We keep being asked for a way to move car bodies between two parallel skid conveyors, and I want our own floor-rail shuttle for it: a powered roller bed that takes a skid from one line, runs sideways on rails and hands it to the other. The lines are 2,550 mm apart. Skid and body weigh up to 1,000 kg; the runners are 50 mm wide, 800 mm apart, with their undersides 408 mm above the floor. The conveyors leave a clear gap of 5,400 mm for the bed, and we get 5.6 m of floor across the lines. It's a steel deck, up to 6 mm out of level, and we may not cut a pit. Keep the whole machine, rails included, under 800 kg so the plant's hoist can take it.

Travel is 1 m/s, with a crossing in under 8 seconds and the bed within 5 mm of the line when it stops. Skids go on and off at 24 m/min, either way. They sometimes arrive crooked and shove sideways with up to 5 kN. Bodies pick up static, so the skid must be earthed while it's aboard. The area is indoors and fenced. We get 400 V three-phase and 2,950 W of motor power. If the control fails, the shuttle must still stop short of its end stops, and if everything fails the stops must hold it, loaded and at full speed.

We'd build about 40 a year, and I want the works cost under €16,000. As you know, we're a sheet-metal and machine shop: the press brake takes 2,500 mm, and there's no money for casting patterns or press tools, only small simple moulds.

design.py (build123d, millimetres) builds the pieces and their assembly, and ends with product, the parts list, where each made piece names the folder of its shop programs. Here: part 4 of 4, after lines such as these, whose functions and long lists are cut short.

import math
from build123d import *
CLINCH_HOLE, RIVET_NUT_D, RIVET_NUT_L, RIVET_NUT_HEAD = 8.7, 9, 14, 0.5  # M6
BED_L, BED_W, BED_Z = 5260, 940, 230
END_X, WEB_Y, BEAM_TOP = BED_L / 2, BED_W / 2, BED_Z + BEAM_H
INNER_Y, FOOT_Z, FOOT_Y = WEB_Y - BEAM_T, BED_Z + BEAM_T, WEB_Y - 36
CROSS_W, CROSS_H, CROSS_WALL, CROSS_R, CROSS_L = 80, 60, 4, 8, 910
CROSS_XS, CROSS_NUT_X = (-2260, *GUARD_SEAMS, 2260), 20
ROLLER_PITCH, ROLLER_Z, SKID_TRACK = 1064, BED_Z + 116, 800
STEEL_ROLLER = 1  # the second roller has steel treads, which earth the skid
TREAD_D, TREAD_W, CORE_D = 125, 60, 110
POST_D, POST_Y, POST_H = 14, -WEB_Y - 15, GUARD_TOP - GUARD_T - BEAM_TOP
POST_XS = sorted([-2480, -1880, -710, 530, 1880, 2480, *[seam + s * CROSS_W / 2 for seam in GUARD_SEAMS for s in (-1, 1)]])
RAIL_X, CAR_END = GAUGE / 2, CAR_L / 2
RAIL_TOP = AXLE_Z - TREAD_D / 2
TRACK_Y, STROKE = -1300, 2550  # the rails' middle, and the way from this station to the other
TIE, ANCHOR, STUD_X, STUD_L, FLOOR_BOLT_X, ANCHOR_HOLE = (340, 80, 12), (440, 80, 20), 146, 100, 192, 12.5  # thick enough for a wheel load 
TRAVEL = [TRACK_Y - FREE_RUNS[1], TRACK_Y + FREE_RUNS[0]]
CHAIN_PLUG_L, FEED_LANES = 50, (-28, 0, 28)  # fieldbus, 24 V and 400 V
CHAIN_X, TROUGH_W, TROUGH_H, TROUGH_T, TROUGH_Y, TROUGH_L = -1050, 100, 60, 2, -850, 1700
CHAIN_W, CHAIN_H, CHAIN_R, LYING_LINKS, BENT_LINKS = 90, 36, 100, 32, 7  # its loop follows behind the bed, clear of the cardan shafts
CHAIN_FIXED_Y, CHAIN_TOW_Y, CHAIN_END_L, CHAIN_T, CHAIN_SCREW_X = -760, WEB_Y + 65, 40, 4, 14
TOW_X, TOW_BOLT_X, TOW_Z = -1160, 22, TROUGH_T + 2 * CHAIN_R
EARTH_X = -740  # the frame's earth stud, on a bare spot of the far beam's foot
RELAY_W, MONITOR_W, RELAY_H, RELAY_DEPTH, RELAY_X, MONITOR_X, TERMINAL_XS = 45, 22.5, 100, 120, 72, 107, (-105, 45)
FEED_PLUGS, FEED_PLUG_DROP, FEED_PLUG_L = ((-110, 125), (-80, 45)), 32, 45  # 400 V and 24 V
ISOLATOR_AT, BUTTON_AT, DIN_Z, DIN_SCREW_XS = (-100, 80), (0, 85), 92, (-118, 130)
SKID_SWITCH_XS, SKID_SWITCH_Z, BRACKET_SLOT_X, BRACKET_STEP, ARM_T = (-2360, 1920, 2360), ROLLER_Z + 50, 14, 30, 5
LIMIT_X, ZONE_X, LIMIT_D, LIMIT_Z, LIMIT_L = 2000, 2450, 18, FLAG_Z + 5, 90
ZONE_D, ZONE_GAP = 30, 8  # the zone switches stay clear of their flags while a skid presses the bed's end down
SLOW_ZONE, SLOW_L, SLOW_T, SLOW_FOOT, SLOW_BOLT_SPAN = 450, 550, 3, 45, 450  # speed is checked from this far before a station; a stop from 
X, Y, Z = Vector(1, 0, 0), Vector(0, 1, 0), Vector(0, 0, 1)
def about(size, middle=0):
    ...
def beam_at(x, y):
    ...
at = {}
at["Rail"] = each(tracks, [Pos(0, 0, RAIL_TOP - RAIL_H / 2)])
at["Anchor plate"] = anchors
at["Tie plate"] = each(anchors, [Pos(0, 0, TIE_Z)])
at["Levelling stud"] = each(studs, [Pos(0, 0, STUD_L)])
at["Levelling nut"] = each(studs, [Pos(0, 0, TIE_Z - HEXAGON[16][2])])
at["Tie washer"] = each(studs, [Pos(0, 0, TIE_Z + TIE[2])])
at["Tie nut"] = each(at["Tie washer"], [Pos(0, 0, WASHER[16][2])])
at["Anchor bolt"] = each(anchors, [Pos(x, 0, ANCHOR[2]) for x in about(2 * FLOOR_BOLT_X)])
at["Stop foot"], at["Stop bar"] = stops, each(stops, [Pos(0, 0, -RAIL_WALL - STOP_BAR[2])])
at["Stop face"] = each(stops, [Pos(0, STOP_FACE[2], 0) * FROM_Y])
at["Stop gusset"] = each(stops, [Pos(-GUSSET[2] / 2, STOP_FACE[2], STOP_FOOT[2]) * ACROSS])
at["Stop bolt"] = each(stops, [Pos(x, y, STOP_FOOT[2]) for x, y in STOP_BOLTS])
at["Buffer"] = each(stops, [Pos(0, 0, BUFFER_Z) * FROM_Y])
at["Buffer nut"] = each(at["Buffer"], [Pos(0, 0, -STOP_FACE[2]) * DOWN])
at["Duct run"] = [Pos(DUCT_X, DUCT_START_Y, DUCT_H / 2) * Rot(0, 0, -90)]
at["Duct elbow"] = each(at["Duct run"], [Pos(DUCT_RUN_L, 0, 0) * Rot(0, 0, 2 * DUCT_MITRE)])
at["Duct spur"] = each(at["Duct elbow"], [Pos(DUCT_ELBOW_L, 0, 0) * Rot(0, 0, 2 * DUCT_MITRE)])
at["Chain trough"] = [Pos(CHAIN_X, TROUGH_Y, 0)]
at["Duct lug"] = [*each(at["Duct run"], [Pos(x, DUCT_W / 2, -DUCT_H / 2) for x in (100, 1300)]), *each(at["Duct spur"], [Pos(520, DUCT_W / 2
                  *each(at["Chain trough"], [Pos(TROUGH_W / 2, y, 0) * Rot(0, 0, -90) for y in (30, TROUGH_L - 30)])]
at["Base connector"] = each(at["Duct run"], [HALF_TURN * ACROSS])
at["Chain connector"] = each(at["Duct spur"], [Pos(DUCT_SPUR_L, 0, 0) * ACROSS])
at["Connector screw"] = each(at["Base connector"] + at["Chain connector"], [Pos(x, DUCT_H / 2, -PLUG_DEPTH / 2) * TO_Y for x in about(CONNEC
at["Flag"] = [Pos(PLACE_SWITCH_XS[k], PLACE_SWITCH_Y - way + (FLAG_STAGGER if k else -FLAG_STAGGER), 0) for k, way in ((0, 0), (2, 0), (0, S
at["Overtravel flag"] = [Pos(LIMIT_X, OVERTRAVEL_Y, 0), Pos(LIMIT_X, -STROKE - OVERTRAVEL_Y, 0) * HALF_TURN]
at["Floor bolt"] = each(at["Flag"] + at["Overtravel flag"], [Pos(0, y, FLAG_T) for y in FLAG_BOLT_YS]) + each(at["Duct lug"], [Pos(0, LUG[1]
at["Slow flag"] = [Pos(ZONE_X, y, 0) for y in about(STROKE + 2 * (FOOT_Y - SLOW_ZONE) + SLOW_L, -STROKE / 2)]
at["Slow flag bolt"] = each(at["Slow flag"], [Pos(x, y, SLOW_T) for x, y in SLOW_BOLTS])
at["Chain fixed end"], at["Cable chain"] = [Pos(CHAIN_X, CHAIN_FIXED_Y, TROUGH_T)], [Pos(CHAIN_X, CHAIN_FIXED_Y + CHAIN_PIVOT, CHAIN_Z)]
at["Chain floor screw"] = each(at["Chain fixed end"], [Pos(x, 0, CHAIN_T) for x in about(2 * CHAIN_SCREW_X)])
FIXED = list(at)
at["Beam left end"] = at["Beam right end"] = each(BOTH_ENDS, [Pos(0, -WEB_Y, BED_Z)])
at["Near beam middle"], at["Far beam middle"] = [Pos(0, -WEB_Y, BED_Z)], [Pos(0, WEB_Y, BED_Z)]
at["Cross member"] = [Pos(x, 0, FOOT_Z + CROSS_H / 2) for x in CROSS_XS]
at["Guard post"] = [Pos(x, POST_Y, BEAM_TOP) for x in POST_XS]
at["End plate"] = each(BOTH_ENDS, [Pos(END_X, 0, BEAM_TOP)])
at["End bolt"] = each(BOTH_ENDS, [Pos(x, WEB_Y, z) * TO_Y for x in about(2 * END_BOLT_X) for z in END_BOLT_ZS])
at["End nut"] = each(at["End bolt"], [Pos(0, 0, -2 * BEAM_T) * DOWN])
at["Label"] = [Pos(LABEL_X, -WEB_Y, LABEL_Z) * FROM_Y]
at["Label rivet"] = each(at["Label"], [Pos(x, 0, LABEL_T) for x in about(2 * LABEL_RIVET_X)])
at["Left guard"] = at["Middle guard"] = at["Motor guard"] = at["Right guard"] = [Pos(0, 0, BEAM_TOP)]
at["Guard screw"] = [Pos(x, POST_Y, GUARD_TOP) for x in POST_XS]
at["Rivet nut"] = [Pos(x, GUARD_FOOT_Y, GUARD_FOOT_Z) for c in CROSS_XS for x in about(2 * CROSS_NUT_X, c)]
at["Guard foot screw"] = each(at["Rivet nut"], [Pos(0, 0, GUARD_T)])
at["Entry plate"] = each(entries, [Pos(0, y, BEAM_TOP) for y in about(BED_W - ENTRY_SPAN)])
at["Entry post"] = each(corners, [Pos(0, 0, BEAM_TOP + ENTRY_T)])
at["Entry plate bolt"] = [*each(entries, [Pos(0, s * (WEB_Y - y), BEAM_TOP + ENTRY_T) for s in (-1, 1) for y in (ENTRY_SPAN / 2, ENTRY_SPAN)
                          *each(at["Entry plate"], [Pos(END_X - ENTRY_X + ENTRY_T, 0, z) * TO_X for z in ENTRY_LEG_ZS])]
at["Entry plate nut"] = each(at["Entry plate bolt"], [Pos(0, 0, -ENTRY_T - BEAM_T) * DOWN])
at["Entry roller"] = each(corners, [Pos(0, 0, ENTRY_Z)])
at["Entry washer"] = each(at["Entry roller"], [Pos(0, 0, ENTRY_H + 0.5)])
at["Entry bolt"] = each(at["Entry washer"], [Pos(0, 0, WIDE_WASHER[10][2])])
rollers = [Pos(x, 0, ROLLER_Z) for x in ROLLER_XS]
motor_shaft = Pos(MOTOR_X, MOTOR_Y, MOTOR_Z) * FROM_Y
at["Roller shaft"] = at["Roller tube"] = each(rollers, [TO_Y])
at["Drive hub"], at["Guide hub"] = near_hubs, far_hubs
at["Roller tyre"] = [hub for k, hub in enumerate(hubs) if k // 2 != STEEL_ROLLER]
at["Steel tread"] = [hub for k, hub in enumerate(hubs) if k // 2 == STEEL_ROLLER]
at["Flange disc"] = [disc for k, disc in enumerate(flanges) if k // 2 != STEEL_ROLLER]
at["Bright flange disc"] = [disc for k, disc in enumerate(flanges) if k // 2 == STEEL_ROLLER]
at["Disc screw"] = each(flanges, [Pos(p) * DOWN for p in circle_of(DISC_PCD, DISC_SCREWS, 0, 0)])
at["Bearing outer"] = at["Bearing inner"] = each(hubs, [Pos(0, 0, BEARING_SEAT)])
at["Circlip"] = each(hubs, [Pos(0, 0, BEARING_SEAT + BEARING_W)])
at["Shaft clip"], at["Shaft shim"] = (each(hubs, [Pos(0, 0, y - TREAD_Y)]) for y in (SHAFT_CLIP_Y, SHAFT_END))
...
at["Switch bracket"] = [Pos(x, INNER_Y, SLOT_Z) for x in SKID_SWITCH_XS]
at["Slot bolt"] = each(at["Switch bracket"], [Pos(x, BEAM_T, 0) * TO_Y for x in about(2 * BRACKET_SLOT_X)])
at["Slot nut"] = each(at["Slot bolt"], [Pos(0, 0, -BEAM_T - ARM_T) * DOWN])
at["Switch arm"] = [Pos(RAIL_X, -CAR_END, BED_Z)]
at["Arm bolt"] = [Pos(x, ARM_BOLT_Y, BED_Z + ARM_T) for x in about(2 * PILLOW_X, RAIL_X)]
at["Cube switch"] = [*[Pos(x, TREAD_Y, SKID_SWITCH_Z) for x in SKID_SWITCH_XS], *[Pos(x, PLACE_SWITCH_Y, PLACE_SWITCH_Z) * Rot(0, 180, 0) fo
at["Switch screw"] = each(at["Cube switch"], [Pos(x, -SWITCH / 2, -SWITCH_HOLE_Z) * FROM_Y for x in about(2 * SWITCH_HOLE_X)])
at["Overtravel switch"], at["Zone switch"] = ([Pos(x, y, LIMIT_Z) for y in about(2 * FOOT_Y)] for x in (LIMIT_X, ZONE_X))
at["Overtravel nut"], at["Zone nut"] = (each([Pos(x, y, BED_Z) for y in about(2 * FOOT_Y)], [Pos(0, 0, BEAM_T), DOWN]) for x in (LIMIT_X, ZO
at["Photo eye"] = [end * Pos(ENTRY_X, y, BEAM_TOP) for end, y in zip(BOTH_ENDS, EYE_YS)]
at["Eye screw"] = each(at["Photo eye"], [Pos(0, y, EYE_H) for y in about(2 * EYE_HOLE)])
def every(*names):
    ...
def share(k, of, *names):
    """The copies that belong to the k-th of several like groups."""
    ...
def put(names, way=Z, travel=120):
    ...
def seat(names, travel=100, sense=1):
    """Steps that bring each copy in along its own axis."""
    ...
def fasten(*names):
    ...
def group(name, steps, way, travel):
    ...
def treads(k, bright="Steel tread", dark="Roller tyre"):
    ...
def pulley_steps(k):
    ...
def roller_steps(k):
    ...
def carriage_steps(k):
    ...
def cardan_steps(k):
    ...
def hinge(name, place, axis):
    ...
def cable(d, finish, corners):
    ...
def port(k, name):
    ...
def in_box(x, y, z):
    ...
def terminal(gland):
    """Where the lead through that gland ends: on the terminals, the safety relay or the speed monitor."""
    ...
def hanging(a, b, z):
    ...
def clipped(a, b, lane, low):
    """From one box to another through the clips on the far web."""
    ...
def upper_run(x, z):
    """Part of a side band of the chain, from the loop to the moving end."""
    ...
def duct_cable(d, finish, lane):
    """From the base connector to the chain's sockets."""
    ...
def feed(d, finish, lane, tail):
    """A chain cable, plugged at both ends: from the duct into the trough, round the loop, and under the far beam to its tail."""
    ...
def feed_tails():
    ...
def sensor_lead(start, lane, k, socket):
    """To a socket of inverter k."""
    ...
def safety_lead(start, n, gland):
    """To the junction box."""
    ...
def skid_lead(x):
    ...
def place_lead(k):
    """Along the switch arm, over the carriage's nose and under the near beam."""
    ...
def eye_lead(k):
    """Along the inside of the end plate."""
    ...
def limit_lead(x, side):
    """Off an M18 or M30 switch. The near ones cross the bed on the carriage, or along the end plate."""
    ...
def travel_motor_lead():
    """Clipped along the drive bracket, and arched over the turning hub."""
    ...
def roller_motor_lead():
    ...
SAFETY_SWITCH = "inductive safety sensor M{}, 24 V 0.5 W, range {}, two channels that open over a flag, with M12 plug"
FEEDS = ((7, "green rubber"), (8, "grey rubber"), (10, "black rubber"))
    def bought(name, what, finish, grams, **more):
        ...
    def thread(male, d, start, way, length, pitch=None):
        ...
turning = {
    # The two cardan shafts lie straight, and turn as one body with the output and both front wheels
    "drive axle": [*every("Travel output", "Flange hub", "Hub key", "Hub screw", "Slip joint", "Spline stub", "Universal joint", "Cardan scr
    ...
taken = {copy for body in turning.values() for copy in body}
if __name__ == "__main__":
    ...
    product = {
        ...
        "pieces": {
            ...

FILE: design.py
            **bought("Overtravel switch", SAFETY_SWITCH.format(LIMIT_D, 8), "chrome", 70, threads=[thread(True, LIMIT_D, (0, 0, 0), Z, 60, 1)]),
            **bought("Zone switch", SAFETY_SWITCH.format(ZONE_D, 15), "chrome", 160, threads=[thread(True, ZONE_D, (0, 0, 0), Z, 60, 1.5)]),
            **bought("Overtravel nut", "lock nut M18 x 1", "chrome", 6, threads=[thread(False, LIMIT_D, (0, 0, 0), Z, 4, 1)]),
            **bought("Zone nut", "lock nut M30 x 1.5", "chrome", 17, threads=[thread(False, ZONE_D, (0, 0, 0), Z, 5, 1.5)]),
            **bought("Photo eye", "diffuse photoelectric sensor 24 V 0.8 W, with M12 plug", "#b4c4d8 plastic", 60),
            **bought("Wheel key", "parallel key DIN 6885 A 12x8x56", "steel", 51),
            **bought("Hub key", "parallel key DIN 6885 A 10x8x45", "steel", 27),
            **bought("Pulley key", "parallel key DIN 6885 A 8x7x50", "steel", 21),
            **bought("Shaft washer", "wide washer ISO 7093 M12", "zinc steel", 22),
            **bought("Entry washer", "wide washer ISO 7093 M10", "zinc steel", 12),
            **bought("Cable clip", "push-in cable clip 33 x 37 with releasable strap, for plate 5 to 6", "black plastic", 4, material="PA6"),
            **bought("Channel trim", "clip-on edge guard for 40 channel", "black plastic", 6, material="PVC"),
            **bought("Channel cover", "clip-on cover for 40 channel", "grey plastic", 125, material="PVC"),
            "Rivet nut": {"bought": "steel rivet nut M6, small head", "finish": "zinc steel", "threads": [thread(False, 6, (0, 0, 0), -Z, RIVET_NUT_L)]},
            # Screws and studs are 8.8. Those in tapped holes, and the pulley and follower nuts, are set with thread locker.
            "Anchor bolt": {"bought": "floor anchor screw M10", "finish": "zinc steel", "hosted": True, "threads": [thread(True, 10, (0, 0, 0), -Z, ANCHOR[2])]},
            "Floor bolt": {"bought": "short floor anchor screw M10", "finish": "zinc steel", "hosted": True, "threads": [thread(True, 10, (0, 0, 0), -Z, ARM_T)]},
            "Slow flag bolt": {"bought": "short floor anchor screw M10 for sheet", "finish": "zinc steel", "hosted": True, "threads": [thread(True, 10, (0, 0, 0), -Z, SLOW_T)]},
            "Stop bolt": {"bought": "ISO4762 M10x25"},
            "End bolt": {"bought": "ISO4017 M10x25"},
            "Entry plate bolt": {"bought": "ISO4017 M10x30"},
            "Entry bolt": {"bought": "ISO4017 M10x20"},
            "Shaft bolt": {"bought": "ISO4017 M12x30"},
            "Pulley bolt": {"bought": "ISO4017 M10x30"},
            "Tray bolt": {"bought": "ISO4017 M10x30"},
            "Motor bolt": {"bought": "ISO4017 M8x35"},
            "Jack screw": {"bought": "ISO4017 M8x80"},
            "Tension screw": {"bought": "ISO4762 M8x35"},
            "Carriage bolt": {"bought": "ISO4017 M16x35"},
            "Pillow bolt": {"bought": "ISO4017 M14x50"},
            "Bracket bolt": {"bought": "ISO4017 M12x30"},
            "Gear bolt": {"bought": "ISO4017 M12x25"},
            "Tow bolt": {"bought": "ISO4017 M8x25"},
            "Channel bolt": {"bought": "ISO4017 M8x20"},
            "Slot bolt": {"bought": "ISO4017 M8x25"},
            "Arm bolt": {"bought": "ISO4017 M6x12"},
            "Earth stud": {"bought": "ISO4017 M6x16"},
            "Levelling nut": {"bought": "ISO4032 M16"},
            "Tie nut": {"bought": "ISO4032 M16"},
            "Buffer nut": {"bought": "ISO4032 M12"},
            "End nut": {"bought": "ISO7040 M10"},
            "Pulley nut": {"bought": "ISO4032 M6"},
            "Motor nut": {"bought": "ISO7040 M8"},
            "Jack nut": {"bought": "ISO4032 M8"},
            "Carriage nut": {"bought": "ISO7040 M16"},
            "Pillow nut": {"bought": "ISO7040 M14"},
            "Bracket nut": {"bought": "ISO7040 M12"},
            "Channel nut": {"bought": "ISO7040 M8"},
            "Slot nut": {"bought": "ISO7040 M8"},
            "Earth nut": {"bought": "ISO7040 M6"},
            "Chain nut": {"bought": "ISO7040 M6"},
            "Tow nut": {"bought": "ISO7040 M8"},
            "Tray nut": {"bought": "ISO7040 M10"},
            "Entry plate nut": {"bought": "ISO7040 M10"},
            "Follower nut": {"bought": "ISO4035 M16x1.5"},
            "Clinch nut": {"bought": "CLINCH M6"},
            "Follower washer": {"bought": "ISO7089 M20"},
            "Follower top washer": {"bought": "ISO7089 M16"},
            "Tie washer": {"bought": "ISO7089 M16"},
            "Motor washer": {"bought": "ISO7089 M8"},
            "Pillow washer": {"bought": "ISO7089 M14"},
            "Pulley screw": {"bought": "ISO4762 M6x80"},
            "Cardan screw": {"bought": "ISO4762 M8x16"},
            "Box screw": {"bought": "ISO4762 M6x12"},
            "Lid screw": {"bought": "ISO4762 M5x16"},
            "Switch screw": {"bought": "ISO4762 M5x45"},
            "Eye screw": {"bought": "ISO4762 M4x25"},
            "Terminal rail screw": {"bought": "ISO4762 M4x10"},
            "Guard screw": {"bought": "ISO7380 M6x12"},
            "Guard foot screw": {"bought": "ISO7380 M6x16"},
            "Disc screw": {"bought": "ISO7380 M6x16"},
            "Box plate screw": {"bought": "ISO4762 M5x10"},
            "Chain screw": {"bought": "ISO7380 M6x20"},
            "Chain floor screw": {"bought": "floor anchor screw M6", "finish": "zinc steel", "hosted": True, "threads": [thread(True, 6, (0, 0, 0), -Z, CHAIN_T + TROUGH_T)]},
            "Scraper screw": {"bought": "ISO10642 M6x20"},
            "Connector screw": {"bought": "TAPPING 4.2x13"},
            "Levelling stud": {"bought": "ROD M16x100"},
            "Insert screw": {"bought": "ISO4026 M8x8"},
            "Hub screw": {"bought": "ISO4026 M8x8"},
            "Dowel": {"bought": "ISO2338 10x20"},
            "Pillow dowel": {"bought": "ISO2338 6x20"},
            "Label rivet": {"bought": "RIVET 3x6"},
        },

        "bodies": {"track": every(*FIXED), "shuttle": [c for c in every(*[name for name in at if name not in FIXED]) if c not in taken], **turning},
        "joins": [  # welds are MAG; the butt welds of the beams are dressed flush
            *[[tie, f"Rail-{k + 1}", "weld"] for k in range(2) for tie in share(k, 2, "Tie plate")],
            *[[f"Stop {a}-{k + 1}", f"Stop {b}-{k + 1}", "weld"] for k in range(4) for a, b in (("face", "foot"), ("gusset", "foot"), ("gusset", "face"))],
            ["Duct elbow-1", "Duct run-1", "weld"], ["Duct spur-1", "Duct elbow-1", "weld"],
            ["Duct lug-1", "Duct run-1", "weld"], ["Duct lug-2", "Duct run-1", "weld"], ["Duct lug-3", "Duct spur-1", "weld"],
            *[[lug, "Chain trough-1", "weld"] for lug in every("Duct lug")[3:]],
            ["Base connector-1", "Duct run-1", "press"], ["Chain connector-1", "Duct spur-1", "press"],
            *[[clip, holder, "snap"] for clip, (_, holder) in zip(every("Cable clip"), clips)],
            *[[cover, "Cable channel-1", "clamp"] for cover in every("Channel cover", "Channel trim")],
            *[[nut, f"Box plate-{k + 1}", "press"] for k in range(3) for nut in share(k, 3, "Clinch nut")],
            *[[nut, f"Cross member-{k + 1}", "crimp"] for k in range(len(CROSS_XS)) for nut in share(k, len(CROSS_XS), "Rivet nut")],
            *[[beam_at(x, y), beam_at(0, y), "weld"] for x in about(BED_L) for y in about(BED_W)],
            *[[member, beam, "weld"] for member, x in zip(every("Cross member"), CROSS_XS) for beam in sorted({beam_at(edge, y) for edge in about(CROSS_W, x) for y in about(BED_W)})],
            *[[post, beam_at(x, POST_Y), "weld"] for post, x in zip(every("Guard post"), POST_XS)],
            *[[cradle, beam_at(place.position.X, place.position.Y), "weld"] for cradle, place in zip(every("Shaft cradle"), at["Shaft cradle"])],
            *[[post, base, "weld"] for post, base in zip(every("Entry post"), every("Entry plate"))],
            *[[hub, f"Roller tube-{k + 1}", "press"] for k in range(5) for hub in share(k, 5, "Drive hub", "Guide hub")],
            *[[tread, hub, "press" if k == STEEL_ROLLER else "overmould"] for k in range(5) for tread, hub in zip(treads(k), share(k, 5, "Drive hub", "Guide hub"))],
            *[[ring, hub, "press"] for k in range(5) for ring, hub in zip(share(k, 5, "Bearing outer"), share(k, 5, "Drive hub", "Guide hub"))],
            *[[part, f"Carriage-{k + 1}", "weld"] for k in range(2) for part in share(k, 2, "Striker", "Striker cheek")],
            *[[cheek, f"Striker-{k + 1}", "weld"] for k in range(4) for cheek in share(k, 4, "Striker cheek")],
            *[[hanger, other, "weld"] for k in range(2) for hanger in share(k, 2, "Guide hanger") for other in ("Carriage-1", f"Guide bar-{k + 1}")],
            *[[dowel, f"Carriage-{k + 1}", "press"] for k in range(2) for dowel in share(k, 2, "Dowel", "Pillow dowel")],
            *[[tread, core, "overmould"] for tread, core in zip(every("Wheel tyre"), every("Wheel core"))],
            *[[joint, f"Cardan tube-{k + 1}", "weld"] for k in range(2) for joint in share(k, 2, "Universal joint", "Spline stub")],
            *[[module, "Terminal rail-1", "snap"] for module in every("Safety relay", "Speed monitor")],
        ],
        "joints": [
            {"name": "travel", "type": "slide", "on": "track", "moves": "shuttle", "at": [-RAIL_X, 0, RAIL_TOP], "axis": [0, 1, 0], "range": TRAVEL, "lifts_off": True},
            hinge("drive axle", gear_shaft, X),
            *[hinge(f"idle wheel {k + 1}", place, X) for k, place in enumerate(at["Idle axle"])],
            *[hinge(f"guide roller {k + 1}", place, Z) for k, place in enumerate(at["Follower ring"])],
            hinge("convey", motor_shaft, Y),
            *[hinge(f"roller {k + 1}", place, Y) for k, place in enumerate(rollers)],
            *[hinge(f"entry roller {k + 1}", place, Z) for k, place in enumerate(at["Entry roller"])],
        ],
        "stops": [{"joint": "travel", "at": TRAVEL[0], "between": ["Scraper clamp-1", "Buffer-2"]}, {"joint": "travel", "at": TRAVEL[1], "between": ["Scraper clamp-2", "Buffer-1"]}],
        "couples": [
            *[{"follows": wheel, "drive": "travel", "between": [f"Wheel tyre-{n}", f"Rail-{(n + 1) // 2}"], "friction": True} for wheel, n in (("drive axle", 1), ("idle wheel 1", 2), ("idle wheel 2", 4))],
            *[{"follows": f"roller {n}", "drive": "convey", "between": [f"Roller pulley-{2 * n - 1 + lane}", f"Motor pulley-{2 - lane}"], "belt": belt} for n, lane, belt in ((3, 0, "Middle belt-1"), (4, 1, "Short belt-1"))],
            *[{"follows": f"roller {n}", "drive": f"roller {m}", "between": [f"Roller pulley-{2 * k - 1 + lane}" for k in (n, m)], "belt": belt}
              for (n, m, lane), belt in zip(((1, 2, 0), (2, 3, 1), (5, 4, 0)), every("Long belt"))][::-1],
        ],
        "drives": [  # 7 Nm through 19.6:1 are 130 Nm, which at wheels of 125 give 2080 N and 60 m/min; 61 rpm at treads of 125 give 24 m/min
            {"joint": "travel", "by": ["Travel gearmotor-1", "Travel output-1"], "rated": 2080, "peak": 3100, "speed": 1000, "brake": True},
            {"joint": "convey", "by": ["Roller gearmotor-1", "Roller output-1"], "rated": 110, "peak": 165, "speed": 366, "brake": True},
        ],
        "tools": [{"on": "Roller shaft-3", "at": [0, 0, ROLLER_Z + TREAD_D / 2], "payload_kg": 1000}],
        # The line's cabinet, outside the fence, holds the lockable main isolator, which makes duct and chain dead, and the operators' stop buttons.
        # Rails, from that cabinet through the base connector, the floor duct and the cable chain, whose cables bend at 10 diameters or more:
        #   400 V three-phase with earth, 7 A, 11 A peak, 4 x 2.5 mm2: isolator, 10 A fuses, both inverters; earth to the frame's stud.
        #   24 V DC, 2 A, with the line's two stop channels and reset, 7 x 0.75 mm2: 4 A fuse, safety relay with speed monitor, and from it each inverter's logic and torque-off inputs.
        #   Fieldbus: travel inverter, and on to the roller inverter.
        # The 400 V lead has 6-pole power plugs and the 24 V lead 12-pole signal plugs, so neither fits the other's sockets.
        # Travel inverter (5.5 A, 8.3 A peak): travel motor, brake output and encoder by one hybrid cable; three place switches by M12 leads; its encoder output goes to the speed monitor.
        # Roller inverter (the same unit, set to 2 A): roller motor and brake output by one hybrid cable.
        # Safety relay: two overtravel switches. Speed monitor: two zone switches; over a slow flag the shuttle creeps at 250 mm/s, and 300 trips the relay. Either trip sets the brake at once.
        # The stop button opens both channels of the safety relay: the inverters ramp down, lose their torque, and the brakes fall in. It and the isolator on board are for the fitter at the standing shuttle.
        # The gates of the line's fence lie in the same channels; rollers, cardan shafts and the belts' underside have no other guard.
        # Motors and inverters are earthed by their cables; the bolted seats of the painted pieces are masked.
        "cables": [
            *[{"d": 2 * CHAIN_T, "finish": "black plastic", "through": upper_run(x, TOW_Z + z)} for x in about(CHAIN_W - 2 * CHAIN_T, CHAIN_X) for z in (6, 14, 22, 30)],
            *[duct_cable(*kind, lane) for kind, lane in zip(FEEDS, FEED_LANES)], *[feed(*kind, lane, tail) for kind, lane, tail in zip(FEEDS, FEED_LANES, feed_tails())],
            *[cable(6, "black rubber", [in_box(x, y, 8), in_box(x, y, z)]) for (x, y), z in zip(FEED_PLUGS, (ISOLATOR_AT[1] - 24, DIN_Z - 28))],
            cable(10, "black rubber", hanging(terminal("travel power"), port(0, "power"), 118)), cable(10, "black rubber", clipped(terminal("roller power"), port(1, "power"), 0, 135)),
            cable(7, "grey rubber", hanging(terminal("travel control"), port(0, "control"), 140)), cable(7, "grey rubber", clipped(terminal("roller control"), port(1, "control"), 1, 145)),
            cable(7, "green rubber", clipped(port(0, "bus out"), port(1, "bus in"), 2, 155)), cable(6, "black rubber", hanging(terminal("encoder"), port(0, 0), 154)),
            cable(6, "green rubber", [*hanging(terminal("earth"), Vector(EARTH_X, WEB_Y - 5, BED_Z - 3.5), 150), (EARTH_X, FOOT_Y + 6, BED_Z - 3.5)]),
            cable(6, "black rubber", [in_box(ISOLATOR_AT[0] + 24, 125, DIN_Z), in_box(-40, 125, DIN_Z), in_box(-40, 59, DIN_Z)]),
            cable(4, "red rubber", [in_box(BUTTON_AT[0] + 16, 125, BUTTON_AT[1]), in_box(RELAY_X - RELAY_W / 2, 125, BUTTON_AT[1])]),
            cable(4, "blue rubber", [in_box(20, 59, DIN_Z), in_box(20, 85, DIN_Z), in_box(RELAY_X - RELAY_W / 2, 85, DIN_Z)]),
            cable(12, "#b9b7a6 rubber", travel_motor_lead()), cable(12, "#b9b7a6 rubber", roller_motor_lead()),
            *[sensor_lead(place_lead(n), n, 0, 2 + n) for n in range(3)],
            *[sensor_lead(start, 3 + n, 1, n) for n, start in enumerate([eye_lead(1), *map(skid_lead, SKID_SWITCH_XS), eye_lead(0)])],
            *[safety_lead(limit_lead(x, side), n, gland) for n, (gland, x, side) in enumerate((("near zone", ZONE_X, -1), ("far zone", ZONE_X, 1), ("near limit", LIMIT_X, -1), ("far limit", LIMIT_X, 1)))],
        ],
        "order": [
            put(every("Anchor plate")), *fasten("Anchor bolt", "Levelling stud"), *seat(every("Levelling nut")),
            *[step for k in range(2) for step in group(f"rail {k + 1}", [put(f"Rail-{k + 1}"), put(share(k, 2, "Tie plate"), -Z)], Z, 100)],
            *fasten("Tie washer", "Tie nut"),
            *[step for k in range(4) for step in group(f"stop {k + 1}", [*[put(f"Stop {part}-{k + 1}") for part in ("foot", "face", "gusset")], *seat([f"Buffer-{k + 1}"]), *seat([f"Buffer nut-{k + 1}"], 30)], Z, 100)],
            *[put(every("Stop bar")[k::2], way, 300) for k, way in enumerate((Y, -Y))], *fasten("Stop bolt"),
            *group("duct", [*[put(every("Duct " + part)) for part in ("run", "elbow", "spur")], put(every("Duct lug")[:3]), *fasten("Base connector", "Chain connector", "Connector screw")], -X, 800),
            *group("trough", [put("Chain trough-1"), put(every("Duct lug")[3:])], Z, 100),
            put(every("Flag", "Overtravel flag", "Slow flag")), *fasten("Floor bolt", "Slow flag bolt"), put(every("Chain fixed end", "Cable chain")), *fasten("Chain floor screw"),
            *group("shuttle", [
                put("Near beam middle-1"), put(["Beam left end-1", "Beam right end-1"], -Y), put(every("Cross member")),
                put("Far beam middle-1", Y), put(["Beam left end-2", "Beam right end-2"], Y), put(every("Guard post", "Shaft cradle")),
                put(every("End plate"), Z, 200), *fasten("End bolt", "End nut", "Rivet nut", "Label", "Label rivet"),
                *[step for k in range(4) for step in group(f"entry post {k + 1}", [put(f"Entry plate-{k + 1}"), put(f"Entry post-{k + 1}")], Z, 50)],
                *fasten("Entry plate bolt"), *seat(share(0, 2, "Entry plate nut"), 50), *seat(share(1, 2, "Entry plate nut")),
                put("Drive bracket-1", -Z), *fasten("Bracket bolt", "Bracket nut"),
                put(every("Travel gearmotor", "Travel output"), -Z, 200), *fasten("Gear bolt"), put(every("Hub key")[::2], -Z, 20),
                *cardan_steps(0), *cardan_steps(1), *carriage_steps(0), *carriage_steps(1), *fasten("Dowel", "Carriage bolt", "Carriage nut", "Hub screw"),
                put("Motor tray-1", -Z), *fasten("Tray bolt", "Tray nut"),
                *group("roller drive", [
                    put(every("Roller gearmotor", "Roller output")), put("Pulley key-1", X, 20),
                    *group("motor pulley", [*pulley_steps(5), *fasten("Pulley nut")], -Y, 100),
                    *fasten("Pulley washer", "Pulley bolt")], Z, 250),
                *fasten("Motor bolt", "Motor washer", "Motor nut"),
                *[step for k, way in enumerate((-X, X)) for step in group(f"jack {k + 1}", [put(f"Jack screw-{k + 1}"), put(f"Jack nut-{k + 1}", -way, 80)], way, 70)],
                put("Tow arm-1", -Z), *fasten("Tow bolt", "Tow nut", "Chain moving end", "Chain screw", "Chain nut"), *seat(every("Overtravel switch", "Zone switch")), *seat(every("Overtravel nut", "Zone nut")),
                *[step for k in range(5) for step in roller_steps(k)],
                {"put": every("Long belt", "Middle belt", "Short belt"), "in_place": "threaded"},  # the endless belts are looped over each roller as it is lowered in
                put(every("Shaft shim"), Z, 50), *fasten("Tension screw", "Shaft washer", "Shaft bolt", "Cable channel", "Channel bolt", "Channel nut", "Cable clip", "Channel cover"),
                put("Channel trim-1", X, 40), put("Channel trim-2", -X, 40),
                put(every("Switch bracket")), *fasten("Slot bolt", "Slot nut"), put("Switch arm-1"), *fasten("Arm bolt"),
                put(every("Cube switch"), -Y, 60), *fasten("Switch screw", "Photo eye", "Eye screw"),
                *[step for k in range(3) for step in group(f"box plate {k + 1}", [put(f"Box plate-{k + 1}"), *seat(share(k, 3, "Clinch nut"), 40)], Y, 120)],
                *fasten("Box plate screw", "Earth stud", "Earth lug", "Earth nut"), put(every("Junction box", "Inverter"), Y), *fasten("Box screw", "Gland", "Feed plug", "Control plug"),
                put("Terminal rail-1", Y, 150), *seat(every("Terminal rail screw"), 150), put(every("Safety relay", "Speed monitor"), Y, 150),
                *group("lid", [put("Box lid-1"), put(every("Isolator", "Stop contacts"), -Y), *fasten("Isolator handle", "Stop button")], Y, 100), *fasten("Lid screw"),
                put(every("Left guard", "Middle guard", "Motor guard", "Right guard"), Z, 200), *fasten("Guard screw", "Guard foot screw", "Entry roller", "Entry washer", "Entry bolt"),
            ], Z, 500),
        ],
        "show": [{"move": {"convey": 720}, "seconds": 2}, {"move": {"travel": -STROKE}, "seconds": 4}, {"move": {"convey": 0}, "seconds": 2}, {"move": {"travel": 0}, "seconds": 4}],
        "carries": [{"on": every("Roller tyre", "Steel tread"), "newtons": 9810}],
        "stands": False,
        "part_of": "skid conveyor line",
        "mounted": every("Anchor plate", "Flag", "Overtravel flag", "Slow flag", "Duct lug", "Chain trough"),
        "spec": {"grams": 780000, "volts": 400, "watts": 2950,
                 "loads": [{"on": "Roller tyre-1", "newtons": 2450, "way": [0, 0, -1]},  # a skid that is half aboard
                           {"on": "Entry roller-1", "newtons": 5000, "way": [0, -1, 0]},  # it steers a skid that arrives aside
                           {"on": "Stop face-1", "newtons": 22000, "way": [0, 1, 0], "at": list(at["Buffer"][0].position)}]},  # loaded, at full speed
    }
